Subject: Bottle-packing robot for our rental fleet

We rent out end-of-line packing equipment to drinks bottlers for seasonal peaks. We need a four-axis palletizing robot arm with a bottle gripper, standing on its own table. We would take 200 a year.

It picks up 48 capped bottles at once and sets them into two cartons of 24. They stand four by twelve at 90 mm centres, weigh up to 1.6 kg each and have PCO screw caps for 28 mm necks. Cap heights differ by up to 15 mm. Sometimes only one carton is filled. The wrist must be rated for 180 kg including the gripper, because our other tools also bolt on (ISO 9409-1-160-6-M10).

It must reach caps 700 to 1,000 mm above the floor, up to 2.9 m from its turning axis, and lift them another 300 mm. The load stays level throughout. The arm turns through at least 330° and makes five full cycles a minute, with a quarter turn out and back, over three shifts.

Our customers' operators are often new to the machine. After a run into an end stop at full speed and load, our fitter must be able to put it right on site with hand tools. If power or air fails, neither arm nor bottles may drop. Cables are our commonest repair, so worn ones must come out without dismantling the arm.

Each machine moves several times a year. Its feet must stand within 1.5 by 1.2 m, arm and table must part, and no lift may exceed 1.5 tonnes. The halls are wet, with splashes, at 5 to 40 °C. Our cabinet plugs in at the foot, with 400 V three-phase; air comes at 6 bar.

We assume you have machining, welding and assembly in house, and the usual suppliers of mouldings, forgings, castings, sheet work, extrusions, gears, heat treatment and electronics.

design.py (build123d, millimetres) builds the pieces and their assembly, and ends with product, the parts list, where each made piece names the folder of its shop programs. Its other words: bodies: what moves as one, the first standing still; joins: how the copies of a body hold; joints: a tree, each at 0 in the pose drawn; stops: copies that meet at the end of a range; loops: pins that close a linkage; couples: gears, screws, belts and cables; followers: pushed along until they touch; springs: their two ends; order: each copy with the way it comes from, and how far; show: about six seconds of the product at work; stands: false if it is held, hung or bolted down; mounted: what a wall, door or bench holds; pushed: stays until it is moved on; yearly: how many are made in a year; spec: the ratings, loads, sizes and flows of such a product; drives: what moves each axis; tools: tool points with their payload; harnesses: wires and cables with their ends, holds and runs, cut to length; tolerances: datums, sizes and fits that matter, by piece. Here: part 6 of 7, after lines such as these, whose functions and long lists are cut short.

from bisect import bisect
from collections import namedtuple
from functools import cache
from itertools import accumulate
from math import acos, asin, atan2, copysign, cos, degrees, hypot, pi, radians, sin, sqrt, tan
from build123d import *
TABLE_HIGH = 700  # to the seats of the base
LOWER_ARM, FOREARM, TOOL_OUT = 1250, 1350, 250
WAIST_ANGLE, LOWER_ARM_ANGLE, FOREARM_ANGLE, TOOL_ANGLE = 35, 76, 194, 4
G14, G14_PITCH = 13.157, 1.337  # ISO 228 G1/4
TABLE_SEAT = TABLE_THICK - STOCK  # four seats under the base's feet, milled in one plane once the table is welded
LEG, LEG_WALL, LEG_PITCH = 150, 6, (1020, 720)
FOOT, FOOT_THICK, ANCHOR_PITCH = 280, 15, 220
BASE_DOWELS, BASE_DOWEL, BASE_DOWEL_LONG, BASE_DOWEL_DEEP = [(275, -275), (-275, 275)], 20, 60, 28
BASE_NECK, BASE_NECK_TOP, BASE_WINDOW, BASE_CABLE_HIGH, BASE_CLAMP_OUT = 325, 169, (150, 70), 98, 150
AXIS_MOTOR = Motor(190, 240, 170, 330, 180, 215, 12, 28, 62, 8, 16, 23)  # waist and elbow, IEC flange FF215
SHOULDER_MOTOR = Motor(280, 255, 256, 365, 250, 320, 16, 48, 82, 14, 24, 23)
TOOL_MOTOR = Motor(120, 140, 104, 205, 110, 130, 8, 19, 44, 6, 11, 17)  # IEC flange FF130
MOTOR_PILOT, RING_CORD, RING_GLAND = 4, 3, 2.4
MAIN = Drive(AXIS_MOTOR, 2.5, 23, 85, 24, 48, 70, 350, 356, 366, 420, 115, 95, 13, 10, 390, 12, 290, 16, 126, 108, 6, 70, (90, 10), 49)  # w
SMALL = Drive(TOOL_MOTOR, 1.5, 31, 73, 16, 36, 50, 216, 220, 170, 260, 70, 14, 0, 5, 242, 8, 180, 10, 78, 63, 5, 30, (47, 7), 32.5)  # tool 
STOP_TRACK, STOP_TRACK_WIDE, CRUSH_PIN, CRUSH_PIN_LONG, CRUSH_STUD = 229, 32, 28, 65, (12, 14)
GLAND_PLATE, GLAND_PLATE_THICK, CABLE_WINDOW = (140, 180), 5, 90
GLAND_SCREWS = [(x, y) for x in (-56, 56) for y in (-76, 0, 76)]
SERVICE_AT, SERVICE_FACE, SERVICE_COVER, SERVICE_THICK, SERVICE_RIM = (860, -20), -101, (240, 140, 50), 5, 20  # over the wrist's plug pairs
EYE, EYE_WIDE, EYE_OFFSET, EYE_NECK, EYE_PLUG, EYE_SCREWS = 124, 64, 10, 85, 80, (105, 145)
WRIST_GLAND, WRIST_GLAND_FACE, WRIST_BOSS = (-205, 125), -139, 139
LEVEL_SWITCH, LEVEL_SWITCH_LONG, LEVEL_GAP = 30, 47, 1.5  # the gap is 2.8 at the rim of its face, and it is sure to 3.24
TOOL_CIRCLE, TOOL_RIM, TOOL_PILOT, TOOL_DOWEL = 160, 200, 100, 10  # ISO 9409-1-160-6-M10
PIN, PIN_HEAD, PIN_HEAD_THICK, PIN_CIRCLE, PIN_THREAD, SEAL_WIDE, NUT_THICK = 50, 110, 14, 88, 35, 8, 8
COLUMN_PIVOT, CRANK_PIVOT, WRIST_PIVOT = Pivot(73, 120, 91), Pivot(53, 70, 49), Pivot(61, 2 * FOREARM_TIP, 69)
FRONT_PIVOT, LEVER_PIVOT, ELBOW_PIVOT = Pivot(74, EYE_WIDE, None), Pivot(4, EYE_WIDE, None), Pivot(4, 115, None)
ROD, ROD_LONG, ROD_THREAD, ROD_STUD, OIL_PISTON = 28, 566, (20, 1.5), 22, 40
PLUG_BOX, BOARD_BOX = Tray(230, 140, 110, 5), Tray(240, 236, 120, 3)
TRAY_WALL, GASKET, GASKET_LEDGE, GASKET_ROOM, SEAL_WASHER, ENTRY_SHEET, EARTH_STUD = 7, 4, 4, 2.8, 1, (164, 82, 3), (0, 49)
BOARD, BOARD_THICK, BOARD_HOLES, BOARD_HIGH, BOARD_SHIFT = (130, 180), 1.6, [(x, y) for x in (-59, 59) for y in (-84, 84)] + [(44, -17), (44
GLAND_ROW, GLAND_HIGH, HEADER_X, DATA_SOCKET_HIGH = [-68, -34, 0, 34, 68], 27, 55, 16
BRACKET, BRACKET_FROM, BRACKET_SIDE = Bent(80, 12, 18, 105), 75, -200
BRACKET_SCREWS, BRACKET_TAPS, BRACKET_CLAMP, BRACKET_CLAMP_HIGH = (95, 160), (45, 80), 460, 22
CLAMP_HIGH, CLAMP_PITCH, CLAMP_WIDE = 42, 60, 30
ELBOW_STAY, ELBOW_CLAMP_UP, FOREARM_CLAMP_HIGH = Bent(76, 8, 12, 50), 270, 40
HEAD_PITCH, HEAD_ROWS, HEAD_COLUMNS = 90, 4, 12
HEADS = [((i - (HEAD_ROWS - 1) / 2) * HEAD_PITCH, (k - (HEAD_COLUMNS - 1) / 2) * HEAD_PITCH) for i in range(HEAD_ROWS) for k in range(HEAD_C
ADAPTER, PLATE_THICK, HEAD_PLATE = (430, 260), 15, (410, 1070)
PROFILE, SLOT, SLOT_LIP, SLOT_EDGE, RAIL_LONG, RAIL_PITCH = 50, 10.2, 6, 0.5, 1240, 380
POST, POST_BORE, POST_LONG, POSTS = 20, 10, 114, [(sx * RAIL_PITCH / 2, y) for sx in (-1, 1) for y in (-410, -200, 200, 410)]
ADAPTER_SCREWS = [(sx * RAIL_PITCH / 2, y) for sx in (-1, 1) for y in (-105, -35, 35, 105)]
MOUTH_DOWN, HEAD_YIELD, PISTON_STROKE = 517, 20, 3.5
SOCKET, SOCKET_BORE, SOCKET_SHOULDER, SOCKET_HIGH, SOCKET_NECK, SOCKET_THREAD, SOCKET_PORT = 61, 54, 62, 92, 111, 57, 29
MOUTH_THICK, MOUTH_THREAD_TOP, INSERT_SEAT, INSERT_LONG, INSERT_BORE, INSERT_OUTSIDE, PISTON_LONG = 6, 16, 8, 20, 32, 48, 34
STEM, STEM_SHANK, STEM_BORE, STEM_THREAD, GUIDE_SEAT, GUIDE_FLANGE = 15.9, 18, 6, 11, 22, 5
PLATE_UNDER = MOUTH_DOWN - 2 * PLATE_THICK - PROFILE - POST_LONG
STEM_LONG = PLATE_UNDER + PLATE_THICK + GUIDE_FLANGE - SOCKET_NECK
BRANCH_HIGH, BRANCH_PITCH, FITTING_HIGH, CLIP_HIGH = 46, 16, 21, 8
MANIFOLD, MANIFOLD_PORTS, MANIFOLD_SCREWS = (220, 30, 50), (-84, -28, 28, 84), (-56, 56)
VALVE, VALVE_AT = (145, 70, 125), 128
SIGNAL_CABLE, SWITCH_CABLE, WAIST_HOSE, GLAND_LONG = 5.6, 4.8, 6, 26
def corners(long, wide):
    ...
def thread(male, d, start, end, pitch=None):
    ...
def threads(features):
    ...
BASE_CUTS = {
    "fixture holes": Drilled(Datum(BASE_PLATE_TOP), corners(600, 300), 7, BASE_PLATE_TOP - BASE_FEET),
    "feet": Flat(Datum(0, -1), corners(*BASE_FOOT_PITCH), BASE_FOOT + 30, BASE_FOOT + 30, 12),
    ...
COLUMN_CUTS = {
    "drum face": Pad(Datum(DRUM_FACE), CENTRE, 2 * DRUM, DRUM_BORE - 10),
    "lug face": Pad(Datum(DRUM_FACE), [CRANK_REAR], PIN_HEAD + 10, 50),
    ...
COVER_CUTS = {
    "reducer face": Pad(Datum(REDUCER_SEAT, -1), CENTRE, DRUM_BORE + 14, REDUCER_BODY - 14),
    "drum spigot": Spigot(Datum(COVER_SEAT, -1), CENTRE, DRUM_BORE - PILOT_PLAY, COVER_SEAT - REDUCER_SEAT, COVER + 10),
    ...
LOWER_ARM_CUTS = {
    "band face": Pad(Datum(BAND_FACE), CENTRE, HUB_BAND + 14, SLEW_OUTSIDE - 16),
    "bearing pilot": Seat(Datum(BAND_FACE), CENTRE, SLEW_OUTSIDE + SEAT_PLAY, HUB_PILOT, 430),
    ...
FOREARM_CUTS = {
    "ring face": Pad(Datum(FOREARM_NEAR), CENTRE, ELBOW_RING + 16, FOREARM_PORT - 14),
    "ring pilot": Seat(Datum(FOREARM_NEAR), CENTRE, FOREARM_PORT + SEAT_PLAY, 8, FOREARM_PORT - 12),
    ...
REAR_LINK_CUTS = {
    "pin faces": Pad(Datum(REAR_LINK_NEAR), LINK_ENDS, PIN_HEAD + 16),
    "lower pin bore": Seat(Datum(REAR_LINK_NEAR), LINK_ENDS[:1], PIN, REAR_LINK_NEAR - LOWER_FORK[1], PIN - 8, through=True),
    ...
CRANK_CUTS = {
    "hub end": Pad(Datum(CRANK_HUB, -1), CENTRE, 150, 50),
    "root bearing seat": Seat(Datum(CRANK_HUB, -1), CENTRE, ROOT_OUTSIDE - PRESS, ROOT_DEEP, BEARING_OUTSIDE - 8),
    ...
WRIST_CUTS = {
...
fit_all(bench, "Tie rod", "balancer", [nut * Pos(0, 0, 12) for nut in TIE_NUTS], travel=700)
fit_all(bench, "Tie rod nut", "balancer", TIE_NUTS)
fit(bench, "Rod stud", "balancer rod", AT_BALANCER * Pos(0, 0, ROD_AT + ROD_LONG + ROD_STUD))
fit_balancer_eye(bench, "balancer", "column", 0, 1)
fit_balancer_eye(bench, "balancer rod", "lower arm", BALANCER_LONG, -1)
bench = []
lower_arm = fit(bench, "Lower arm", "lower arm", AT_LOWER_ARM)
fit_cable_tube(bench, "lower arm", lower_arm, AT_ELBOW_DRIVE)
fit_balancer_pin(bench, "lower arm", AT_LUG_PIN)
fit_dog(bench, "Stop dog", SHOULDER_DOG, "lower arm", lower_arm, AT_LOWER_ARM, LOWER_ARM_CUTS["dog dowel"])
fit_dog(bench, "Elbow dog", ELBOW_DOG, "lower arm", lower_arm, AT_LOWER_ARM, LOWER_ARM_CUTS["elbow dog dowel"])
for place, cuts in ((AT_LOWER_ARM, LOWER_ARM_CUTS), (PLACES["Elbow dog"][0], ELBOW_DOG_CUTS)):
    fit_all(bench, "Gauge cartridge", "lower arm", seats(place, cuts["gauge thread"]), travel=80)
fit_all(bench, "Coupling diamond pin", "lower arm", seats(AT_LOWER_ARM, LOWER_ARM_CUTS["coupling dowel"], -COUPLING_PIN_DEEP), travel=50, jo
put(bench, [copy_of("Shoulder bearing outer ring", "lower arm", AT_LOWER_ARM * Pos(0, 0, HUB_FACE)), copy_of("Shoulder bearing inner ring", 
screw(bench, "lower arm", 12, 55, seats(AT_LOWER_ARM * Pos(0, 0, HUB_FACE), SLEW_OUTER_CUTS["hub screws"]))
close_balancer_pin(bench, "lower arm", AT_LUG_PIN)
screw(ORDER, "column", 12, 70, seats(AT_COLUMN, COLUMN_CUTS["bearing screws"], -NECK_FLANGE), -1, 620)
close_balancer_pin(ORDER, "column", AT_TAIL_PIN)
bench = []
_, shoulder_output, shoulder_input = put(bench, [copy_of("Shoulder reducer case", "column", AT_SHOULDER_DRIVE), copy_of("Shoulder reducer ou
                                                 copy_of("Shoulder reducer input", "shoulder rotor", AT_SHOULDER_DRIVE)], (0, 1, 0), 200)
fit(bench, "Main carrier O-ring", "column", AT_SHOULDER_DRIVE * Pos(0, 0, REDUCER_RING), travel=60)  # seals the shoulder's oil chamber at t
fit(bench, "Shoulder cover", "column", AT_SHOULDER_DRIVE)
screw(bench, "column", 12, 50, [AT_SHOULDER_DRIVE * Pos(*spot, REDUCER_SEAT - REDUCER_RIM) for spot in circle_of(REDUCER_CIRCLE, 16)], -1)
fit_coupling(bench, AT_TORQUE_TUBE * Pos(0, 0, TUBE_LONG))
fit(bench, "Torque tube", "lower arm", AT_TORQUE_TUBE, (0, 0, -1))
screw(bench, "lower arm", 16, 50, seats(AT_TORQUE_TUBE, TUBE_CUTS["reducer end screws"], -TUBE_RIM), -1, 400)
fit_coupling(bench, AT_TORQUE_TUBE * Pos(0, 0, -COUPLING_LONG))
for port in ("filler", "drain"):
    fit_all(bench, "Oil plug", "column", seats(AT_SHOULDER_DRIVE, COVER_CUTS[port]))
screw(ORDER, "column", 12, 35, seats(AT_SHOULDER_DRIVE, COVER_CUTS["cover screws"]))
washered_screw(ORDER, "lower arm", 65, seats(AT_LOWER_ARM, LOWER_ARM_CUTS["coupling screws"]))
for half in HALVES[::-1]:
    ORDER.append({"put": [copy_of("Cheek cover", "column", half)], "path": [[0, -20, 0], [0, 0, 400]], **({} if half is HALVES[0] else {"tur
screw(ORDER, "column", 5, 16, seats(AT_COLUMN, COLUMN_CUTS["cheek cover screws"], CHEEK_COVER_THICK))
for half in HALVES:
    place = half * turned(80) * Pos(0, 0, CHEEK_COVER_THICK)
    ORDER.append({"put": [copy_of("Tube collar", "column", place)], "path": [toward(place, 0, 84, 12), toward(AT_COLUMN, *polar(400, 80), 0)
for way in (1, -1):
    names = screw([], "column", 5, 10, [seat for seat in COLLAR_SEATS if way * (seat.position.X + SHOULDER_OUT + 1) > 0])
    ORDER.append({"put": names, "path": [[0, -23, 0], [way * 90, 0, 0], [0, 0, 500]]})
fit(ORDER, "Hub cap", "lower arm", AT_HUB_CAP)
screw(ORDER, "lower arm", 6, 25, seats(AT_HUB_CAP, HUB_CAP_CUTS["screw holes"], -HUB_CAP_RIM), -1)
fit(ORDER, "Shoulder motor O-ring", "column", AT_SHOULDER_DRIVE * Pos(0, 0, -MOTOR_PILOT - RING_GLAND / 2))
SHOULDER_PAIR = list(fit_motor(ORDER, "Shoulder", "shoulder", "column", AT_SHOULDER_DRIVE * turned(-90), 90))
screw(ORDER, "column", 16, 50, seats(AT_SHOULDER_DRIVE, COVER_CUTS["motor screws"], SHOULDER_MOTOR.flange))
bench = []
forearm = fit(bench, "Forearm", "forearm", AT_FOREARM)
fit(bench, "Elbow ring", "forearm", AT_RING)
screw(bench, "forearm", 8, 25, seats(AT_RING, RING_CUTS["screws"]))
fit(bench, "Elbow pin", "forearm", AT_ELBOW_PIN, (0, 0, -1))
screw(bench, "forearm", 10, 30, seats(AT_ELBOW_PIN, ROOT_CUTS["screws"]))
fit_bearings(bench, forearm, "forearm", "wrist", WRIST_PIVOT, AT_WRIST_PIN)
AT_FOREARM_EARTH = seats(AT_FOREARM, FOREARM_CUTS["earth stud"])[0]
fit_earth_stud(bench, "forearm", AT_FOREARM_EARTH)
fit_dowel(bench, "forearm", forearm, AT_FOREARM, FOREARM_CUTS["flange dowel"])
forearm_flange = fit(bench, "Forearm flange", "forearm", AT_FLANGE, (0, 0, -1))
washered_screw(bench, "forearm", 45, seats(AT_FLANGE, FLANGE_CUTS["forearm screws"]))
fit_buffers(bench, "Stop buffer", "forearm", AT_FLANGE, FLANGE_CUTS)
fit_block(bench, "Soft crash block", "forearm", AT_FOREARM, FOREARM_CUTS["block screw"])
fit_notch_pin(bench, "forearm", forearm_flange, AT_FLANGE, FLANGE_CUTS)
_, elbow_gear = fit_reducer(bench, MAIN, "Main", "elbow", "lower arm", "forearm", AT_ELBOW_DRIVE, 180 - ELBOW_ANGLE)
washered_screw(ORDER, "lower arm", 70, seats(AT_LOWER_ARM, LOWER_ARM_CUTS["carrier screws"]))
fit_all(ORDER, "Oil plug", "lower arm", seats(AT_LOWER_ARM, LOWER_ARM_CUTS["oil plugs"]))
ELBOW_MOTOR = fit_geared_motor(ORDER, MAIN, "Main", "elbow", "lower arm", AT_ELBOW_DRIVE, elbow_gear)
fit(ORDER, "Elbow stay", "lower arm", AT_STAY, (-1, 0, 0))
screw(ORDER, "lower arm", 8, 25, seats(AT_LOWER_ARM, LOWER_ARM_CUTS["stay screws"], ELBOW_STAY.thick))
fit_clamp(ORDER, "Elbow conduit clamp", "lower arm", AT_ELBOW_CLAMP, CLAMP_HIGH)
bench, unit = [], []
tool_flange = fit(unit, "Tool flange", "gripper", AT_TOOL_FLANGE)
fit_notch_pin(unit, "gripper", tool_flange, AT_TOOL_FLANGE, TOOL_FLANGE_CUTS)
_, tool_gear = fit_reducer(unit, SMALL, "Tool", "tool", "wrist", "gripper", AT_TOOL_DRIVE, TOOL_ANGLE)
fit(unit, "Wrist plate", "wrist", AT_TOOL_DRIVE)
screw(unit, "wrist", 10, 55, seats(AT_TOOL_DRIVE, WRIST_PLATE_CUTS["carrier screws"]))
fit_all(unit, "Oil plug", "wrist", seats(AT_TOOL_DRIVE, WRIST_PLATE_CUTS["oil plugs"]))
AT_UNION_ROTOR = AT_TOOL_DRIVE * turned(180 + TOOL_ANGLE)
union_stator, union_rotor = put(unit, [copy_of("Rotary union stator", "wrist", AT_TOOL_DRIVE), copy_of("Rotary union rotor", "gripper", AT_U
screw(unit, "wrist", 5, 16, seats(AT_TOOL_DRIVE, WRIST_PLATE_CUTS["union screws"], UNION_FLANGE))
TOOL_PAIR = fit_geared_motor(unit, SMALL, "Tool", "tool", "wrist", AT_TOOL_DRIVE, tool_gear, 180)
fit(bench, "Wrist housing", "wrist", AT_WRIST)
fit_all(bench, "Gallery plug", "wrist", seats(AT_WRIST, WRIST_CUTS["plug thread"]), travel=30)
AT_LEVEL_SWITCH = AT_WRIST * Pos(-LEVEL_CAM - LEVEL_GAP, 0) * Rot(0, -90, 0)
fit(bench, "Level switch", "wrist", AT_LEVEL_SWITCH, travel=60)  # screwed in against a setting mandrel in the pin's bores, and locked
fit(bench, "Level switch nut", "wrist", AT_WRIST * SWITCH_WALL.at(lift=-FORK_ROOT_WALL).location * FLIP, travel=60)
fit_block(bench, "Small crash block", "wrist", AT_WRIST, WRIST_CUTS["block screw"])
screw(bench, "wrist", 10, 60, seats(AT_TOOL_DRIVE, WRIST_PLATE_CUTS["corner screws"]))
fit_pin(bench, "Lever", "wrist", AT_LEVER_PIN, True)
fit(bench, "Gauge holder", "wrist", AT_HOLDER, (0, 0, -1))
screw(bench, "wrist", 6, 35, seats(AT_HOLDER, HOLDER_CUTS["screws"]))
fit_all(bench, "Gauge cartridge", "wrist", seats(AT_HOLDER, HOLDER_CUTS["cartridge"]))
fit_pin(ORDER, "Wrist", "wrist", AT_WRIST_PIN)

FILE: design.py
close_pivot(ORDER, "Wrist", "wrist", WRIST_PIVOT, AT_WRIST_PIN)

# ---------------------------------------------------------------- levelling links
bench, link = [], []
link_tube = fit(link, "Link tube", "upper link", AT_UPPER_LINK * Pos(EYE_NECK, 0, 0))
for end, pin_body, pivot, place in ((FLIP, "crank", FRONT_PIVOT, AT_FRONT_PIN), (Pos(FOREARM, 0, 0) * turned(180), "wrist", LEVER_PIVOT, AT_LEVER_PIN)):
    eye = fit(link, "Link eye", "upper link", AT_UPPER_LINK * end * Pos(0, 0, -EYE_MIDDLE), (-1, 0, 0), join=(link_tube, "glue"))
    fit_bearings(link, eye, "upper link", pin_body, pivot, place)
screw(link, "upper link", 8, 25, seats(AT_UPPER_LINK * Pos(EYE_NECK, 0, 0), LINK_CUTS["screws"]))
crank = fit(bench, "Crank", "crank", AT_CRANK)
fit_bearings(bench, crank, "crank", "forearm", ELBOW_PIVOT, AT_ELBOW_PIN)
fit_root_bearing(bench, crank, seats(AT_CRANK, CRANK_CUTS["root bearing seat"])[0])
fit_bearings(bench, crank, "crank", "rear link", CRANK_PIVOT, AT_CRANK_PIN)
fit_pin(bench, "Front", "crank", AT_FRONT_PIN)
mount(bench, "upper link", link, (0, 1, 0), 150)
close_pivot(bench, "Front", "crank", FRONT_PIVOT, AT_FRONT_PIN, "upper link")
mount(ORDER, "crank and upper link", bench, (0, -1, 0), 200)
close_pivot(ORDER, "Elbow", "forearm", ELBOW_PIVOT, AT_ELBOW_PIN * turned(FOREARM_ANGLE), "crank")
close_pivot(ORDER, "Lever", "wrist", LEVER_PIVOT, AT_LEVER_PIN, "upper link")
fit(ORDER, "Rear link", "rear link", AT_REAR_LINK, (0.6, -0.8, 0), 300)
for name, pivot, place in (("Column", COLUMN_PIVOT, AT_COLUMN_PIN), ("Crank", CRANK_PIVOT, AT_CRANK_PIN)):
    fit_pin(ORDER, name, "rear link", place)
    close_pivot(ORDER, name, "rear link", pivot, place)

# ---------------------------------------------------------------- boxes, board and cable ways
AT_BRACKET = Pos(BRACKET_FROM, BRACKET_SIDE, BRACKET_LEVEL)
fit(ORDER, "Box bracket", "column", AT_BRACKET, travel=100)
screw(ORDER, "column", 12, 35, seats(AT_COLUMN, COLUMN_CUTS["bracket screws"], BRACKET.thick))
AT_MOTOR_CLAMP = AT_BRACKET * Pos(BRACKET_CLAMP - BRACKET_FROM, 0, BRACKET.thick)
fit_clamp(ORDER, "Motor cable clamp", "column", AT_MOTOR_CLAMP, BRACKET_CLAMP_HIGH)
fit(ORDER, "Board box", "column", AT_BOARD_BOX)
sealed_screw(ORDER, "column", 8, 20, [AT_BOARD_BOX * Pos(*spot, TRAY_WALL) for spot in BOARD_BOX_SCREWS])
BOX_GLANDS = seats(AT_BOARD_BOX, BOARD_BOX_CUTS["gland threads"])
AT_DATA_SOCKET = BOX_GLANDS.pop(2)
fit_all(ORDER, "Cable gland", "column", BOX_GLANDS, travel=40)
data_socket = fit(ORDER, "Data socket", "column", AT_DATA_SOCKET, travel=40)
fit_all(ORDER, "Box vent", "column", seats(AT_BOARD_BOX, BOARD_BOX_CUTS["vent threads"]), travel=40)
fit(ORDER, "Resolver board", "column", AT_BOARD_BOX * Pos(BOARD_SHIFT, 0, BOARD_HIGH))
screw(ORDER, "column", 3, 8, seats(AT_BOARD_BOX, BOARD_BOX_CUTS["board screws"], BOARD_THICK))
AT_ENTRY, AT_EXIT = (seats(AT_LOWER_ARM, LOWER_ARM_CUTS[pad])[0] for pad in ("entry pad", "exit pad"))
for name, place in (("entry plate", AT_ENTRY), ("exit plate", AT_EXIT)):
    bench = []
    fit(bench, "Gland plate", "lower arm", place)
    fit(bench, "Conduit gland", "lower arm", place * Pos(0, 0, GLAND_PLATE_THICK))
    fit(bench, "Conduit gland nut", "lower arm", place * FLIP)
    mount(ORDER, name, bench, toward(place), 60)
    screw(ORDER, "lower arm", 6, 16, [place * Pos(*spot, GLAND_PLATE_THICK) for spot in GLAND_SCREWS])
AT_HATCHES = [seats(AT_FOREARM, FOREARM_CUTS[f"hatch {k} face"])[0] for k in (1, 2, 3)] + seats(AT_WRIST, WRIST_CUTS["hatch face"])
for k, (place, link) in enumerate(zip(AT_HATCHES, ("forearm", "forearm", "forearm", "wrist")), 1):
    close_hatch(ORDER, f"hatch {k}", link, place, k > 2)
AT_SERVICE = seats(AT_FOREARM, FOREARM_CUTS["service face"])[0]
fit(ORDER, "Service cover", "forearm", AT_SERVICE, travel=60)
screw(ORDER, "forearm", 6, 16, seats(AT_FOREARM, FOREARM_CUTS["service screws"], SERVICE_THICK))
AT_FOREARM_GLAND, AT_WRIST_GLAND = PLACES["Wrist conduit gland"]
bench = []
AT_PLUG_LID = AT_PLUG_BOX * Pos(0, 0, PLUG_BOX.high)
fit(bench, "Plug box lid", "base", AT_PLUG_LID)
ON_PLUG_LID = AT_PLUG_LID * Pos(0, 0, PLUG_BOX.lid)
fit(bench, "Motor socket", "base", ON_PLUG_LID * Pos(*POWER_SOCKET))
screw(bench, "base", 4, 10, seats(AT_PLUG_LID, PLUG_LID_CUTS["socket screws"], 5))
fit_all(bench, "Signal socket", "base", [ON_PLUG_LID * Pos(*spot) for spot in SIGNAL_SOCKETS])
fit(bench, "Air inlet", "base", ON_PLUG_LID * Pos(*AIR_INLET))
fit_all(bench, "Socket nut", "base", [AT_PLUG_LID * Pos(*spot) * FLIP for spot in SIGNAL_SOCKETS + [AIR_INLET]])
close_box(ORDER, "Plug box", "base", PLUG_BOX, AT_PLUG_BOX, bench)
bench = []
fit(bench, "Board box lid", "column", AT_BOARD_BOX * Pos(0, 0, BOARD_BOX.high))
close_box(ORDER, "Board box", "column", BOARD_BOX, AT_BOARD_BOX, bench)

for window in ("side window", "front window"):
    place = seats(AT_WRIST, WRIST_CUTS[window])[0]
    fit(ORDER, "Wrist disc", "wrist", place, travel=40)
    screw(ORDER, "wrist", 6, 16, seats(place, DISC_CUTS["screws"]))

# ---------------------------------------------------------------- table; MIG fillet welds
bench = []
AT_TABLE = Pos(0, 0, TABLE_HIGH - TABLE_SEAT)
table_top = fit(bench, "Table top", "base", AT_TABLE)
legs = fit_all(bench, "Table leg", "base", [Pos(*spot, FOOT_THICK) for spot in corners(*LEG_PITCH)], (0, 0, -1), join=(table_top, "weld"))
FEET = fit_all(bench, "Table foot", "base", [Pos(*spot) for spot in corners(*LEG_PITCH)], (0, 0, -1))
JOINS += [[foot, leg, "weld"] for foot, leg in zip(FEET, legs)]
round_pin, diamond_pin = seats(AT_TABLE, TABLE_CUTS["base dowels"], -BASE_DOWEL_DEEP)
fit(bench, "Base dowel", "base", round_pin, join=(table_top, "press"))
fit(bench, "Diamond pin", "base", diamond_pin * turned(degrees(atan2(*BASE_DOWELS[0][::-1])) - WAIST_ANGLE), join=(table_top, "press"))
mount(ORDER, "table", bench, (0, 0, -1), 100)  # on site the table is anchored first and the robot is lowered onto it
fit_all(ORDER, "Base washer", "base", seats(AT_BASE, BASE_CUTS["bolt holes"]), travel=10, sideways=toward(AT_BASE, 0, 800, 0))
fit_all(ORDER, "Base bolt", "base", seats(AT_BASE, BASE_CUTS["bolt holes"], 4), travel=92, sideways=toward(AT_BASE, 0, 800, 0))

# ---------------------------------------------------------------- gripper
gripper, frame = [], []
AT_HEAD_PLATE = AT_TOOL_FLANGE * Pos(0, 0, PLATE_UNDER - MOUTH_DOWN)
AT_HEADS = [AT_TOOL_FLANGE * Pos(*spot, -MOUTH_DOWN) for spot in HEADS]
HEAD_NUMBERS = range(1, len(HEADS) + 1)
fit(gripper, "Head plate", "gripper", AT_HEAD_PLATE)
fit_all(gripper, "Guide bush", "gripper", [AT_HEAD_PLATE * Pos(*spot) for spot in HEADS])


def fit_heads(piece, body, z, way, travel=120):
    return put(gripper, [copy_of(piece, f"{body} {k}", place * Pos(0, 0, z)) for k, place in zip(HEAD_NUMBERS, AT_HEADS)], (0, 0, way), travel)


fit_heads("Stem", "head", SOCKET_NECK, -1)
fit_heads("Branch fitting", "head", SOCKET_NECK + STEM_LONG, 1)
fit_all(gripper, "Head spring", "gripper", [place * Pos(0, 0, SOCKET_HIGH) for place in AT_HEADS], (0, 0, -1), 300)
fit_heads("Socket", "head", 0, -1)
for k, place in zip(HEAD_NUMBERS, AT_HEADS):
    bench = []
    piston = fit(bench, "Air piston", f"piston {k}", place * Pos(0, 0, PISTON_FOOT))
    fit(bench, "Piston O-ring", f"piston {k}", place * Pos(0, 0, PISTON_FOOT + AIR_GROOVE[1] + AIR_GROOVE[2] / 2), travel=30, join=(piston, "snap"))  # stretched into its groove
    mount(gripper, f"piston {k}", bench, (0, 0, -1), 60)
    JOINTS.append({"name": f"yield {k}", "type": "slide", "on": "gripper", "moves": f"head {k}", "at": point(place, 0, 0, PLATE_UNDER), "axis": [0, 0, 1], "range": [0, HEAD_YIELD]})
    JOINTS.append({"name": f"grip {k}", "type": "slide", "on": f"head {k}", "moves": f"piston {k}", "at": point(place, 0, 0, PISTON_FOOT), "axis": [0, 0, -1], "range": [0, PISTON_STROKE]})
# The insert is drawn at rest: the piston's stroke squeezes it and closes its bore from 32 to 27.5
JOINS += [[insert, ring, "press"] for insert, ring in zip(fit_heads("Insert", "head", INSERT_SEAT, -1), fit_heads("Mouth ring", "head", 0, -1))]

RAIL_LEVEL = -PLATE_THICK - PROFILE / 2
fit_all(frame, "Rail", "gripper", [AT_TOOL_FLANGE * Pos(way * RAIL_PITCH / 2, 0, RAIL_LEVEL) * Plane.XZ.location for way in (-1, 1)])
BEAM_BOLTS = corners(RAIL_PITCH, RAIL_LONG - PROFILE)
RAIL_NUTS = [Pos(*spot, -PLATE_THICK) for spot in BEAM_BOLTS] + [Pos(*spot, -PLATE_THICK - PROFILE) * Rot(0, 180, 0) for spot in POSTS]
fit_all(frame, "Slot nut", "gripper", [AT_TOOL_FLANGE * nut for nut in RAIL_NUTS], (0, 1, 0), RAIL_LONG + 20)
for way in (-1, 1):
    fit(frame, "Hose clip", "gripper", AT_TOOL_FLANGE * Pos((RAIL_PITCH + PROFILE) / 2, way * 250, RAIL_LEVEL) * Rot(0, 90, 0), (0, way, 0), join=("Rail-2", "clamp"))
AT_ADAPTER = AT_TOOL_FLANGE * Pos(0, 0, -PLATE_THICK)
bench = []
adapter = fit(bench, "Adapter plate", "gripper", AT_ADAPTER)
fit(bench, "Tool dowel", "gripper", AT_ADAPTER * Pos(TOOL_CIRCLE / 2, 0, 0), join=(adapter, "press"))
fit_all(bench, "Tool dowel", "gripper", [seat * FLIP for seat in seats(AT_ADAPTER, ADAPTER_CUTS["rail dowels"])], join=(adapter, "press"))
mount(ORDER, "adapter", bench, (0, 0, -1), 150)
screw(ORDER, "gripper", 10, 25, seats(AT_ADAPTER, ADAPTER_CUTS["flange screws"], -ADAPTER_FLOOR), -1)
union_fitting = fit(ORDER, "Hose fitting", "gripper", AT_UNION_ROTOR * ROTOR_PORT.at().location, travel=30)
AT_ENDS = [AT_TOOL_FLANGE * turned(angle) * Pos(0, PROFILE / 2 - RAIL_LONG / 2, PROFILE / 2 - PLATE_THICK) for angle in (0, 180)]
fit_all(frame, "Cross beam", "gripper", [end * Rot(0, -90, 0) for end in AT_ENDS], (1, 0, 0))
fit_all(frame, "Beam bolt", "gripper", [AT_TOOL_FLANGE * Pos(*spot, PROFILE - PLATE_THICK) for spot in BEAM_BOLTS])
AT_MANIFOLDS = [end * Pos(0, (PROFILE + MANIFOLD[1]) / 2, -MANIFOLD_SCREW_UP) for end in AT_ENDS]
AT_VALVE = AT_ENDS[0] * Pos(VALVE_AT, -PROFILE / 2, 0) * Plane.XZ.location
OUTLETS, INLETS = [], []
for end, place, ports in zip(AT_ENDS, AT_MANIFOLDS, (("end port 1", "end port 2"), ("end port 2", "end port 1"))):
    faces = [end * Pos(x, PROFILE / 2, 0) * Plane((0, 0, 0), (0, 0, 1), (0, 1, 0)).location for x in MANIFOLD_SCREWS]
    fit_all(frame, "Slot nut", "gripper", faces, (0, 1, 0), BEAM_LONG)
    fit(frame, "Manifold", "gripper", place)
    screw(frame, "gripper", 8, 40, [face * Pos(0, 0, MANIFOLD[1]) for face in faces])
    OUTLETS.append(fit_all(frame, "Tube fitting", "gripper", seats(place, MANIFOLD_CUTS["outlets"])))
    INLETS += fit_all(frame, "Hose fitting", "gripper", seats(place, MANIFOLD_CUTS[ports[0]]), travel=30)
    fit_all(frame, "Gallery plug", "gripper", seats(place, MANIFOLD_CUTS[ports[1]]), travel=30)
fit_all(frame, "Slot nut", "gripper", [AT_VALVE * Pos(*spot) * turned(90) for spot in VALVE_SCREWS], (0, 1, 0), BEAM_LONG)
fit(frame, "Valve terminal", "gripper", AT_VALVE)
screw(frame, "gripper", 8, 40, seats(AT_VALVE, VALVE_CUTS["screws"]))
VALVE_FITTINGS = fit_all(frame, "Hose fitting", "gripper", seats(AT_VALVE, VALVE_CUTS["outlets"])) + fit_all(frame, "Hose fitting", "gripper", seats(AT_VALVE, VALVE_CUTS["inlet"]))
fit_all(gripper, "Post", "gripper", [AT_HEAD_PLATE * Pos(*spot, PLATE_THICK) for spot in POSTS])
mount(gripper, "gripper frame", frame, (0, 0, 1), 200)
screw(gripper, "gripper", 8, 140, [AT_HEAD_PLATE * Pos(*spot) for spot in POSTS], -1)
mount(ORDER, "gripper", gripper, (0, 0, -1), 150)
fit_all(ORDER, "Rail bolt", "gripper", [AT_ADAPTER * Pos(*spot, -PROFILE) * FLIP for spot in ADAPTER_SCREWS], travel=MOUTH_DOWN)


# Supply, all fused in the cabinet and led through the plug box:
#   400 V three-phase from four servo amplifiers: waist, shoulder and elbow 18 A, tool 4.5 A, on fine-stranded single cores, which bear the twist
#   earth from the socket's leading contact to a stud in the base and one in the forearm, and with each motor's cores to the motor and the link that carries it
#   24 V brake outputs, 1.5 A each, on two more cores; the stop button opens the drive contactor and these outputs
#   24 V 0.5 A and RS-422 for the resolver board, on the data cable; the board excites and reads each resolver and winding sensor
#   24 V 0.4 A for the valve coils and the two pressure switches, and air at 6 bar, both through the rotary union
#   24 V 0.1 A for the level switch, whose two safety outputs are in the stop circuit
# The waist harness is a wearing part: it unplugs on the column and is drawn out downward. It is clamped with the waist at 0, the middle of its range.
# Between the clamps its strands lie loose and greased, so that each twists by itself; tube and guide ring keep 600 mm on the axis, which makes 310 degrees a metre at most.
# None is over 6 mm across, the air being shared by two hoses: these bear 330 degrees a metre, the signal cables 360 and the motor cores 720.
DATA_PINS = ("+24V", "GND", "TX+", "TX-", "+24V", "GND", "RX+", "RX-")
RESOLVER_PINS = ("EXC{}+", "EXC{}-", "SIN{}+", "SIN{}-", "COS{}+", "COS{}-", "TEMP{}", "GND")
MOTOR_PINS = ("U{}", "V{}", "PE", "BRAKE{}+", "BRAKE{}-", "W{}")
VALVE_PINS = ("+24V IO", "0V IO", "GRIP 1", "OPEN 1", "GRIP 2", "OPEN 2", "PRESSURE 1", "PRESSURE 2")
LEVEL_PINS = ("+24V STOP", "LEVEL 2", "0V STOP", "LEVEL 1")
PAIRS, PHASES = ("white", "brown", "green", "yellow", "grey", "pink", "blue", "red"), ("brown", "black", "green-yellow", "white", "blue", "grey")
BLUE, IN_COLLAR = "#1f9be6 plastic", Pos(0, 0, GLAND_LONG / 2)


def end(on, by, place, out=(0, 0, 1), **more):
    return {"on": on, "by": by, "at": point(place), "out": toward(place, *out), "row": toward(place, 1, 0, 0), **more}


def hold(place, by=None, along=(0, 0, 1)):
    return {**({"by": by} if by else {}), "at": point(place), "along": toward(place, *along)}


def sleeved(*via):
    return {"via": list(via), "cover": "sleeve"}


def cable(kind, start, finish, nets, colours, amps, axis=""):
    return {"kind": kind, "from": start, "to": finish, "cores": [[net.format(axis), str(k), str(k), colour, load] for k, (net, colour, load) in enumerate(zip(nets, colours, amps), 1)]}


def signal_cable(start, finish, nets, axis=""):
    return {**cable("8x0.14 screened twisted-pair robot cable", start, finish, nets, PAIRS, [0.25] * 8, axis), "d": SIGNAL_CABLE}


def switch_cable(start, finish):
    return {**cable("4x0.25 robot cable", start, finish, LEVEL_PINS, ("brown", "white", "blue", "black"), [0.1] * 4), "d": SWITCH_CABLE}


def motor_wires(start, finish, axis):
    section, amps = (0.75, 4.5) if axis == 4 else (6, 18)
    cores = zip(MOTOR_PINS, PHASES, (section, section, section, 0.75, 0.75, section), (amps, amps, 0, 1.5, 1.5, amps))
    return [[net.format(axis), f"{start}.{k}", f"{finish}.{k}", f"{size} mm2 {colour} flex 600 V", load] for k, (net, colour, size, load) in enumerate(cores, 1)]


def hose(start, finish, d):
    return {"kind": f"blue PU hose {d}x{0.75 * d:g}", "d": d, "from": start, "to": finish, "finish": BLUE}


def tube(name, start, finish, long, points, d=8):
    return {"name": name, "ends": {"a": start, "b": finish}, "runs": [["a", long, *points, "b"]], "cables": [hose("a", "b", d)]}


def place_of(name):
    piece, count = name.rsplit("-", 1)
    return PLACES[piece][int(count) - 1]


def port(fitting):
    return end(fitting, "fitting", place_of(fitting) * Pos(0, 0, FITTING_HIGH))


def branch(head, side):
    return end(f"Branch fitting-{head + 1}", "fitting", place_of(f"Branch fitting-{head + 1}") * Pos(side * BRANCH_PITCH / 2, 0, BRANCH_HIGH))


def motor_ends(axis, housing, motor):
    power, resolver = (place_of(housing) * socket.location for socket in motor_sockets(motor))
    return {f"motor {axis}": end(housing, f"M{motor.socket} 6", power, fitted_in_place=True, keyed="by its reach", mm2={23: 6, 17: 2.5}[motor.socket]),
            f"resolver {axis}": end(housing, f"M{motor.socket} 8", resolver, fitted_in_place=True, keyed="by its reach")}


def inline_ends(pairs, body, way, other):
    """One half of each plug pair; way is 1 for the half that leads on toward the tool."""
    return {name: {"by": by, "body": body, "at": point(place), "out": toward(place, way, 0, 0), "fitted_in_place": True, "keyed": "by its coding", "mates": f"{other}.{name}", **({"mm2": 6} if by == "M23 6" else {})}
            for name, (by, place) in pairs.items()}


def clamp_hold(name, high=CLAMP_HIGH):
    return hold(place_of(name) * Pos(0, 0, high), name, (0, 1, 0))


# The waist harness parts from the arm's beside the column's tail, and the arm's from the wrist's under the forearm's service cover, with slack to lift each pair out of the window.
TAIL_PAIRS = {"shoulder plug": ("M23 6", Pos(490, 20, 1110) * turned(-90)), **{name: (by, Pos(330, y, z) * turned(180)) for name, by, y, z in (
    ("elbow plug", "M23 6", 190, 1125), ("tool plug", "M23 8", 152, 1125), ("valve plug", "M12 8", 197, 1165), ("level plug", "M12 4", 173, 1165), ("air plug", "fitting", 148, 1165))}}
WRIST_PAIRS = {name: (by, AT_FOREARM * Pos(*SERVICE_AT, SERVICE_FACE + 55) * Pos(0, y)) for name, by, y in (
    ("motor pair", "M17 6", 0), ("resolver pair", "M12 8", 23), ("valve pair", "M8 8", -21), ("level pair", "M8 4", -37), ("air pair", "fitting", 41))}
SUPPLIES = {1: "motor 1", 2: "shoulder plug", 3: "elbow plug", 4: "tool plug"}
MOTOR_ENDS = {**motor_ends(1, WAIST_MOTOR[0], AXIS_MOTOR), **motor_ends(2, SHOULDER_PAIR[0], SHOULDER_MOTOR), **motor_ends(3, ELBOW_MOTOR[0], AXIS_MOTOR)}
EARTH_WIRE = "2.5 mm2 green-yellow flex 600 V"

HARNESSES = [{
    "name": "Waist", "after": "@exit plate",
    "ends": {
        **{f"supply {axis}": end("Motor socket-1", "screw", ON_PLUG_LID * Pos(27 * (axis - 2.5), POWER_SOCKET[1], -14) * turned(90), (0, 0, -1), pitch=5, amps=40, mm2=6) for axis in SUPPLIES},
        **{name: end(f"Signal socket-{k}", "screw", ON_PLUG_LID * Pos(*spot, -12), (0, 0, -1), pitch=2) for k, (name, spot) in enumerate(zip(("data in", "valves in", "level in"), SIGNAL_SOCKETS), 1)},
        **{f"air in {k}": end("Air inlet-1", "fitting", ON_PLUG_LID * Pos(*AIR_INLET, -16) * Pos(x, 0), (0, 0, -1)) for k, x in INLET_PORTS.items()},
        "motor 1": MOTOR_ENDS.pop("motor 1"), "data": end(data_socket, "M12 8", AT_DATA_SOCKET * Pos(0, 0, DATA_SOCKET_HIGH), fitted_in_place=True), **inline_ends(TAIL_PAIRS, "column", -1, "Arm"),
    },
    "wires": [wire for axis, name in SUPPLIES.items() for wire in motor_wires(f"supply {axis}", name, axis)] + [["PE", "supply 4.7", "tool plug.7", EARTH_WIRE]],
    "cables": [signal_cable("data in", "data", DATA_PINS), signal_cable("valves in", "valve plug", VALVE_PINS), switch_cable("level in", "level plug"), *[hose(f"air in {k}", "air plug", WAIST_HOSE) for k in INLET_PORTS]],
    "holds": {
        "base fan": hold(AT_BASE * Pos(BASE_CLAMP_OUT + 70, 0, BASE_CABLE_HIGH), along=(1, 0, 0)),
        "base clamp": clamp_hold("Base cable clamp-1", CLAMP_HIGH - 6),
        "waist clamp": clamp_hold("Waist cable clamp-1"),
        "waist fork": hold(Pos(350, 173, 1330), along=(1, 0, 0)),
        "tail clamp": clamp_hold("Tail cable clamp-1"),
        "tail fan": hold(place_of("Tail cable clamp-1") * Pos(0, -35, CLAMP_HIGH), along=(0, 1, 0)),
    },
    "runs": [
        *[{"via": [name, long, point(AT_PLUG_BOX, *ENTRY_HOLES[name][0], TRAY_WALL + ENTRY_SHEET[2] / 2), "base fan"], **({"cover": "shrink"} if "supply" in name else {})}
          for long, names in ((215, ("supply 2", "supply 3", "air in 1", "air in 2")), (220, ("supply 1", "supply 4")), (225, ("data in", "valves in")), (230, ("level in",))) for name in names],
        ["base fan", 70, "base clamp", 1190, [0, 0, 850], [0, 0, 1100], [0, 0, 1420], [0, 0, 1460], [40, 70, 1530], [95, 160, 1460], "waist clamp"],
        sleeved("waist clamp", 185, "waist fork", 255, [500, 173, 1335], "tail clamp", 35, "tail fan"),
        sleeved("waist fork", 300, [420, 80, 1370], "motor 1"),
        *[sleeved("tail fan", long, name) for name, long in zip((*TAIL_PAIRS, "data"), (185, 210, 210, 210, 210, 250, 280))],
    ]}, {
    "name": "Arm", "after": "@exit plate",
    "ends": {
        **inline_ends(TAIL_PAIRS, "column", 1, "Waist"), **MOTOR_ENDS, **inline_ends(WRIST_PAIRS, "forearm", -1, "Wrist"),
        **{f"channel {axis}": {"board": "Resolver board-1", "ref": f"J{axis + 1}", "fitted_in_place": True, "keyed": "by its gland"} for axis in SUPPLIES},
        "forearm earth": {**end("Earth stud-2", "ring M6", AT_FOREARM_EARTH * Pos(0, 0, EARTH_COLLAR), (1, 0, 0)), "row": toward(AT_FOREARM_EARTH)},
    },
    "wires": [*motor_wires("shoulder plug", "motor 2", 2), *motor_wires("elbow plug", "motor 3", 3), *motor_wires("tool plug", "motor pair", 4), ["PE", "tool plug.7", "forearm earth.1", EARTH_WIRE]],
    "cables": [*[signal_cable(f"channel {axis}", f"resolver {axis}" if axis < 4 else "resolver pair", RESOLVER_PINS, axis) for axis in SUPPLIES],
               signal_cable("valve plug", "valve pair", VALVE_PINS), switch_cable("level plug", "level pair"), hose("air plug", "air pair", 10)],
    "holds": {
        "column fork": hold(place_of("Arm cable clamp-1") * Pos(0, -45, CLAMP_HIGH), along=(0, 1, 0)),
        "rear fork": hold(Pos(420, 100, 1070), along=(1, 0, 0)),
        "motor fork": hold(AT_MOTOR_CLAMP * Pos(0, 50, BRACKET_CLAMP_HIGH), along=(0, 1, 0)),
        "motor clamp": clamp_hold("Motor cable clamp-1", BRACKET_CLAMP_HIGH),
        "shoulder fork": hold(Pos(-120, -655, 1074), along=(1, 0, 0)),
        "box fan": hold(Pos(520, 100, 1040), along=(1, 0, 0)),
        **{f"gland {k}": hold(place * Pos(0, 0, 12), f"Cable gland-{k}") for k, place in enumerate(BOX_GLANDS, 1)},
        "arm clamp": clamp_hold("Arm cable clamp-1"),
        "conduit clamp": clamp_hold("Conduit clamp-1"),
        "entry": hold(AT_ENTRY * Pos(0, 0, GLAND_PLATE_THICK) * IN_COLLAR, "Conduit gland-1"),
        "exit": hold(AT_EXIT, "Conduit gland-2"),
        "elbow fork": hold(AT_EXIT * Pos(0, 0, 40)),
        "elbow clamp": clamp_hold("Elbow conduit clamp-1"),
        **{f"forearm clamp {k}": clamp_hold(f"Forearm cable clamp-{k}", FOREARM_CLAMP_HIGH) for k in (1, 2)},
        "earth fork": hold(AT_HATCHES[0] * Pos(60, 0, -FOREARM_CLAMP_HIGH), along=(1, 0, 0)),
    },

    "runs": [
        *[sleeved(name, long, "motor fork" if name == "shoulder plug" else "column fork") for name, long in zip(TAIL_PAIRS, (120, 135, 135, 150, 150, 195))],
        sleeved("column fork", 45, "arm clamp", 60, "conduit clamp"),
        sleeved("column fork", 320, [290, 115, 1110], "rear fork", 110, "box fan"),
        ["rear fork", 400, [400, 50, 1250], "resolver 1"],
        ["rear fork", 290, [440, 0, 1065], "motor fork"],
        sleeved("motor fork", 50, "motor clamp", 825, [300, -520, 1085], "shoulder fork"),
        *[sleeved("shoulder fork", long, name) for long, name in ((125, "motor 2"), (130, "resolver 2"))],
        *[["box fan", long, f"gland {axis}", 90, f"channel {axis}"] for axis, long in zip(SUPPLIES, (170, 160, 160, 165))],
        {"via": ["conduit clamp", 1175, [-130, 90, 1300], [-150, 40, 1560], [-180, 150, 1730], "entry"], "cover": "conduit 36"},
        sleeved("entry", 325, "exit", 40, "elbow fork"),
        *[sleeved("elbow fork", 345, point(AT_LOWER_ARM, 770, 0, -695), name) for name in ("motor 3", "resolver 3")],
        {"via": ["elbow fork", 800, *[point(AT_LOWER_ARM, *spot) for spot in ((800, 0, -770), (1130, 0, -790))], "elbow clamp"], "cover": "conduit 23"},
        sleeved("elbow clamp", 1005, point(AT_LOWER_ARM, LOWER_ARM, 0, -350), *[point(AT_FOREARM, *spot) for spot in ((0, 0, -100), (130, -8, 10))], "forearm clamp 1", 60, "earth fork", 240, "forearm clamp 2"),
        ["earth fork", 190, "forearm earth"],
        *[["forearm clamp 2", long, name] for name, long in zip(WRIST_PAIRS, (170, 185, 190, 195, 225))],
    ]}, {
    "name": "Wrist", "after": "@exit plate", "wires": motor_wires("motor pair", "motor 4", 4),
    "ends": {**inline_ends(WRIST_PAIRS, "forearm", 1, "Arm"), **motor_ends(4, TOOL_PAIR[0], TOOL_MOTOR),
             "valves": end(union_stator, "M12 8", AT_TOOL_DRIVE * Pos(UNION_SOCKET), fitted_in_place=True),
             "air": end(union_stator, "fitting", AT_TOOL_DRIVE * Pos(UNION_PORT)),
             "level": end("Level switch-1", "M12 4", AT_LEVEL_SWITCH * Pos(0, 0, LEVEL_SWITCH_LONG + 12), exit=[0, 0, 1], fitted_in_place=True)},
    "cables": [signal_cable("resolver pair", "resolver 4", RESOLVER_PINS, 4), signal_cable("valve pair", "valves", VALVE_PINS), switch_cable("level pair", "level"), hose("air pair", "air", 10)],
    "holds": {
        "pair fork": hold(AT_FOREARM_GLAND * Pos(0, 0, -30)),
        "forearm gland": hold(AT_FOREARM_GLAND * IN_COLLAR, "Wrist conduit gland-1"),
        "wrist gland": hold(AT_WRIST_GLAND * IN_COLLAR, "Wrist conduit gland-2"),
        "wrist fork": hold(AT_WRIST_GLAND * IN_COLLAR * Pos(0, 0, -36)),
    },
    "runs": [
        *[[name, long, "pair fork"] for name, long in zip(WRIST_PAIRS, (175, 190, 200, 200, 235))],
        ["pair fork", 43, "forearm gland"],
        {"via": ["forearm gland", 930, point(AT_FOREARM, 1080, -12, -310), point(AT_WRIST, 45, 110, -435), point(AT_WRIST, *WRIST_GLAND, -330), "wrist gland"], "cover": "conduit 23"},
        ["wrist gland", 36, "wrist fork"],
        *[["wrist fork", long, name] for long, name in ((170, "motor 4"), (135, "resolver 4"), (170, "valves"), (180, "air"), (190, "level"))],
    ]}, {
    "name": "Data lead", "after": "@exit plate", "cables": [signal_cable("socket", "board", DATA_PINS)], "runs": [["socket", 68, "board"]],
    "ends": {"socket": end(data_socket, "lead", AT_DATA_SOCKET * Pos(0, 0, -8), (0, 0, -1), pitch=1), "board": {"board": "Resolver board-1", "ref": "J1", "keyed": "by its reach"}}}]

on_frame = lambda *spots: [point(AT_TOOL_FLANGE, *spot) for spot in spots]
HARNESSES += [
    {"name": "Earth", "after": "@exit plate", "wires": [["PE", "socket.1", "stud.1", "4 mm2 green-yellow"]],
     "ends": {"socket": end("Motor socket-1", "screw", ON_PLUG_LID * Pos(52, POWER_SOCKET[1] + 14, -14), (0, 0, -1), mm2=4),
              "stud": {**end("Earth stud-1", "ring M6", AT_EARTH_STUD * Pos(0, 0, EARTH_COLLAR), (-1, 0, 0)), "row": toward(AT_EARTH_STUD)}},
     "runs": [["socket", 190, *[point(AT_PLUG_BOX, *spot) for spot in ((10, 46, 62), (-58, 48, 42))], "stud"]]},
    {"name": "Valve lead", "ends": {"union": end(union_rotor, "M8 8", AT_UNION_ROTOR * ROTOR_STEP.at(lift=ROTOR_SOCKET[1]).location), "valves": end("Valve terminal-1", "M12 8", AT_VALVE * Pos(*VALVE_SOCKET, -12), (0, 0, -1))},
     "runs": [["union", 570, *on_frame((0, -200, -30), (60, -450, -40)), "valves"]], "cables": [signal_cable("union", "valves", VALVE_PINS)]},
    tube("Air supply", port(union_fitting), port(VALVE_FITTINGS[2]), 615, on_frame((88, -200, -32), (95, -450, -40)), 10),
    tube("Near main", port(VALVE_FITTINGS[1]), port(INLETS[0]), 950, on_frame((380, -720, -40), (450, -700, -180), (340, -620, -200), (350, -555, -30)), 10),
    {**tube("Far main", port(VALVE_FITTINGS[0]), port(INLETS[1]), 520, [*on_frame((320, -590, -10), (260, -400, -40)), "clip 1", 500, "clip 2", 460, *on_frame((270, 420, -30), (250, 545, -3))], 10),
     "holds": {f"clip {k}": hold(place * Pos(0, 0, CLIP_HIGH), f"Hose clip-{k}", (0, 1, 0)) for k, place in enumerate(PLACES["Hose clip"], 1)}},
]


def arch(head, side, other):
    start, finish = branch(head, side), branch(other, -side)
    return tube(f"Arch {head + 1}", start, finish, 170, [[round((a + b) / 2 + up, 1) for a, b, up in zip(start["at"], finish["at"], (0, 0, 60))]])


# Each valve has a zone of its own, one crate of 24: from its manifold the air goes out along one row to the middle, and back along the next.
for way, outlets in ((-1, OUTLETS[0]), (1, OUTLETS[1][::-1])):
    for row, outlet in enumerate(outlets):
        heads, side = range(row * HEAD_COLUMNS, (row + 1) * HEAD_COLUMNS)[::-way][:HEAD_COLUMNS // 2], (-1) ** row
        x = HEADS[heads[0]][0]
        HARNESSES.append(tube(f"Feed {heads[0] + 1}", port(outlet), branch(heads[0], -side), (405, 395, 395, 405)[row], on_frame((0.75 * x, way * 510, 120), (0.9 * x, way * 450, 60), (x, way * 475, -30))))
        HARNESSES += [arch(head, side, other) for head, other in zip(heads, [*heads[1:], *[heads[-1] + HEAD_COLUMNS] * (side > 0)])]


# ================================================================ the parts list
ORANGE, BLACK = "#e8681a paint", "#202225 paint"
CAST, LIGHT, STRONG, EXTRUDED, ACETAL = "aluminium A356", "aluminium 6061-T6", "aluminium 7075-T6", "aluminium 6063-T6", "acetal (POM)"
MILD, TEMPERED, GEAR_STEEL = "mild steel S235", "alloy steel 42CrMo4", "case-hardening steel 16MnCr5"
MAIN_REDUCER = "hollow cycloidal reducer 420 x 125, bolted through its pin ring, 49 to 1, 4900 N m, with main bearings and seals"
SHOULDER_REDUCER = "cycloidal reducer 410 x 168, 185 to 1, 7000 N m, with main bearings and seals"
TOOL_REDUCER = "hollow cycloidal reducer 260 x 75, 32.5 to 1, 490 N m, with main bearings and seals"
SLEW, TAPER = "bolted crossed roller bearing 350 x 540 x 45, static 473 kN", "taper roller bearing 32008, 40 x 68 x 19"
ROOT_TAPER = "taper roller bearing 32012, 60 x 95 x 23"
SPHERICAL = "sealed maintenance-free spherical plain bearing GE 35, 35 x 55 x 25"
UNION = "flanged rotary union with seat seal and slip ring, one air way G1/4 for 10 bar, 8 rings 2 A, sockets M12 and M8"
MOTORS = {"Main": ("10.7 kW, 32 N m at 3200 rpm, 18 A, 24 V brake of 45 N m", 34000), "Shoulder": ("10.4 kW, 33 N m at 3000 rpm, 18 A, 24 V brake of 80 N m", 68000), "Tool": ("2.5 kW, 6 N m at 4000 rpm, 4.5 A, 24 V brake of 9 N m", 8500)}
MOTOR_PARTS = {"housing": (BLACK, 0.24), "stator": ("copper", 0.42), "rotor": ("steel", 0.24), "brake": ("steel", 0.09), "resolver": ("steel", 0.01)}


def male(d, start, end, pitch=None):
    return thread(True, d, (0, 0, start), (0, 0, end), pitch)


def female(d, start, end, pitch=None):
    return thread(False, d, (0, 0, start), (0, 0, end), pitch)


def made(material, finish, cuts=None, more=()):
    listed = threads(cuts or {}) + list(more)
    return {"material": material, "finish": finish, **({"threads": listed} if listed else {})}


def made_pin(pivot):
    return made(TEMPERED, ORANGE, more=[male(PIN_THREAD, 1 - nut_deep(pivot), 1 - nut_deep(pivot) - PIN_STUD, 1.5)])


def bought(name, finish, grams, listed=(), material="steel"):
    return {"bought": name, "material": material, "finish": finish, "grams": grams, **({"threads": list(listed)} if listed else {})}


def o_ring(bore, cord):
    return {"bought": f"ORING {bore}x{cord}", "material": "rubber NBR"}


def copies(piece, shape):
    return [place * shape for place in PLACES[piece]]


PIECES = {
    "Base": made("ductile iron", ORANGE, BASE_CUTS),
    "Column": made(CAST, ORANGE, COLUMN_CUTS),
    "Shoulder cover": made(CAST, ORANGE, COVER_CUTS),
    "Lower arm": made(CAST, ORANGE, LOWER_ARM_CUTS),
    "Hub cap": made(CAST, "dark grey paint"),
    "Forearm": made(CAST, BLACK, FOREARM_CUTS),
    "Rear link": made(CAST, ORANGE, REAR_LINK_CUTS),
    "Crank": made(CAST, ORANGE, CRANK_CUTS),
    "Wrist housing": made(CAST, ORANGE, WRIST_CUTS),
    "Table top": made(MILD, ORANGE, TABLE_CUTS),
    "Table leg": made(MILD, ORANGE),
    "Table foot": made(MILD, ORANGE),
    "Torque tube": made("ductile iron", ORANGE, TUBE_CUTS),
    "Stop dog": made(STRONG, "black anodised aluminium"),
    "Elbow dog": made(STRONG, "black anodised aluminium", ELBOW_DOG_CUTS),
    "Waist dog": made("steel C45", "blackened steel", WAIST_DOG_CUTS),
    "Trailing buffer": made(STRONG, "black anodised aluminium"),
    "Cheek cover": made(MILD, ORANGE, CHEEK_COVER_CUTS),
    "Tube collar": made(MILD, ORANGE),
    "Gauge shelf": made(LIGHT, ORANGE, GAUGE_CUTS),
    "Gauge holder": made(LIGHT, ORANGE, HOLDER_CUTS),
    "Main pinion": made(GEAR_STEEL, "steel", pinion_cuts(MAIN)),
    "Tool pinion": made(GEAR_STEEL, "steel", pinion_cuts(SMALL)),
    "Main gear": made(GEAR_STEEL, "steel"),
    "Tool gear": made(GEAR_STEEL, "steel"),
    "Cable tube": made("steel C45", "ground steel"),
    "Cable bush": made(ACETAL, "black plastic"),
    "Forearm flange": made(LIGHT, BLACK, FLANGE_CUTS),
    "Elbow ring": made(LIGHT, "aluminium", RING_CUTS),
    "Column pin": made_pin(COLUMN_PIVOT),
    "Crank pin": made_pin(CRANK_PIVOT),
    "Wrist pin": made_pin(WRIST_PIVOT),
    "Front pin": made_pin(FRONT_PIVOT),
    "Lever pin": made_pin(LEVER_PIVOT),
    "Elbow pin": {**made_pin(ELBOW_PIVOT), "finish": BLACK},
    "Column sleeve": made(TEMPERED, "blackened steel"),
    "Crank sleeve": made(TEMPERED, "blackened steel"),
    "Wrist sleeve": made(TEMPERED, "blackened steel"),
    "Pivot cap": made(LIGHT, ORANGE),

    "Link tube": made(EXTRUDED, BLACK),
    "Link eye": made(LIGHT, BLACK, EYE_CUTS),
    "Waist plate": made(LIGHT, "aluminium", WAIST_PLATE_CUTS),
    "Wrist plate": made(LIGHT, "aluminium", WRIST_PLATE_CUTS),
    "Tool flange": made("steel C45", "blackened steel", TOOL_FLANGE_CUTS),
    "Wrist disc": made(LIGHT, "aluminium"),
    "Balancer eye": made("steel C45", "blackened steel", BALANCER_EYE_CUTS),
    "Balancer pin": made(TEMPERED, "blackened steel", BALANCER_PIN_CUTS),
    "Cylinder cap": made("steel C45", BLACK, CYLINDER_CAP_CUTS, [male(ROD_THREAD[0], 0, -ROD_STUD, ROD_THREAD[1])]),
    "Cylinder tube": made("structural steel S355", BLACK),
    "Cylinder head": made("ductile iron", BLACK, CYLINDER_HEAD_CUTS),
    "Piston rod": made("steel C45", "chrome", ROD_CUTS),
    "Oil piston": made("phosphor bronze", "bronze", OIL_PISTON_CUTS),
    "Plug box": made(CAST, BLACK, PLUG_BOX_CUTS),
    "Board box": made(CAST, BLACK, BOARD_BOX_CUTS),
    "Plug box lid": made(MILD, BLACK, PLUG_LID_CUTS),
    "Board box lid": made(MILD, BLACK),
    "Plug box gasket": made("foam", "black rubber"),
    "Board box gasket": made("foam", "black rubber"),
    "Cable entry sheet": made("rubber NBR", "black rubber"),
    "Resolver board": made("FR4", "green"),
    "Box bracket": made(MILD, BLACK, BRACKET_CUTS),
    "Gland plate": made(MILD, BLACK),
    "Clamp hatch": made(LIGHT, BLACK, CLAMP_HATCH_CUTS),
    "Gland hatch": made(LIGHT, BLACK, GLAND_HATCH_CUTS),
    "Elbow stay": made(MILD, BLACK, STAY_CUTS),
    "Adapter plate": made(LIGHT, "aluminium", ADAPTER_CUTS),
    "Head plate": made(LIGHT, "aluminium", HEAD_PLATE_CUTS),
    "Rail": made(EXTRUDED, "aluminium"),
    "Cross beam": made(EXTRUDED, "aluminium"),
    "Post": made(LIGHT, "aluminium"),
    "Manifold": made(LIGHT, "aluminium", MANIFOLD_CUTS),
    "Stem": made(STRONG, "dark grey anodised aluminium", more=[male(G14, 0, -SOCKET_PORT, G14_PITCH), male(G14, STEM_LONG, STEM_LONG + STEM_THREAD, G14_PITCH)]),
    "Socket": made(ACETAL, "black plastic", more=[female(G14, SOCKET_NECK, SOCKET_NECK - SOCKET_PORT, G14_PITCH), female(SOCKET_THREAD, MOUTH_THICK, MOUTH_THREAD_TOP, 1.5)]),
    "Mouth ring": made(ACETAL, "black plastic", more=[male(SOCKET_THREAD, MOUTH_THICK, MOUTH_THREAD_TOP, 1.5)]),
    "Insert": made("rubber NR", "black rubber"),
    "Air piston": made("PP", "white plastic"),
    "Guide bush": made("brass C360", "blackened brass", more=[male(GUIDE_SEAT, PLATE_THICK, 0, 1.5)]),
    "Head spring": made("spring steel", "blackened steel"),
    "Crush pin": made("aluminium 3003-H14", "aluminium", more=[male(CRUSH_STUD[0], 0, -CRUSH_STUD[1])]),
    "Service cover": made(LIGHT, BLACK),
    "Pin cover": made(LIGHT, ORANGE),
    "Waist stay": made(MILD, BLACK),
    "Main reducer case": bought(MAIN_REDUCER, "grey steel", 31000, threads(case_cuts(MAIN))),
    "Main reducer carrier": bought(MAIN_REDUCER, "steel", 59000, threads(carrier_cuts(MAIN))),
    "Main reducer input": bought(MAIN_REDUCER, "steel", 6000, threads(input_cuts(MAIN))),
    "Tool reducer case": bought(TOOL_REDUCER, ORANGE, 6500, threads(case_cuts(SMALL))),
    "Tool reducer carrier": bought(TOOL_REDUCER, "steel", 8500, threads(carrier_cuts(SMALL))),
    "Tool reducer input": bought(TOOL_REDUCER, "steel", 1600, threads(input_cuts(SMALL))),
    "Shoulder reducer case": bought(SHOULDER_REDUCER, "grey steel", 35000),
    "Shoulder reducer output": bought(SHOULDER_REDUCER, "steel", 63000, threads(OUTPUT_CUTS)),
    "Shoulder reducer input": bought(SHOULDER_REDUCER, "steel", 4000),
    "Disc coupling": bought("flanged steel disc coupling 280 x 56, 16000 N m, for 0.5 degrees and 1 mm along the axis", "blackened steel", 16500, threads(COUPLING_CUTS)),
    "Shoulder bearing outer ring": bought(SLEW, ORANGE, 21000),
    "Shoulder bearing inner ring": bought(SLEW, "ground steel", 17000, threads(SLEW_INNER_CUTS)),
    "Bearing cup": bought(TAPER, "ground steel", 89, material="bearing steel 100Cr6"),
    "Bearing cone": bought(TAPER, "ground steel", 181, material="bearing steel 100Cr6"),
    "Root bearing cup": bought(ROOT_TAPER, "ground steel", 190, material="bearing steel 100Cr6"),
    "Root bearing cone": bought(ROOT_TAPER, "ground steel", 400, material="bearing steel 100Cr6"),
    "Root seal": bought("rotary shaft seal 70 x 95 x 10, type A, nbr", "black rubber", 48, material="rubber NBR"),
    "Circlip": {**bought("internal circlip DIN 472 68 x 2.5", "blackened steel", 22, material="spring steel"), "flexible": True},
    "Lock nut": bought("self-locking slotted shaft nut GUK M35 x 1.5", "zinc steel", 70, [female(PIN_THREAD, 0, NUT_THICK, 1.5)]),
    "Pivot seal": bought("rotary shaft seal 50 x 68 x 8, type A, nbr", "black rubber", 22, material="rubber NBR"),
    "Main gear seal": bought("rotary shaft seal 70 x 90 x 10, type A, nbr", "black rubber", 40, material="rubber NBR"),
    "Tool gear seal": bought("rotary shaft seal 30 x 47 x 7, type A, nbr", "black rubber", 11, material="rubber NBR"),
    "Main carrier O-ring": o_ring(MAIN.carrier - 5, RING_CORD),
    "Tool carrier O-ring": o_ring(SMALL.carrier - 5, RING_CORD),
    "Main motor O-ring": o_ring(AXIS_MOTOR.pilot - 6, RING_CORD),
    "Shoulder motor O-ring": o_ring(SHOULDER_MOTOR.pilot - 6, RING_CORD),
    "Tool motor O-ring": o_ring(TOOL_MOTOR.pilot - 6, RING_CORD),
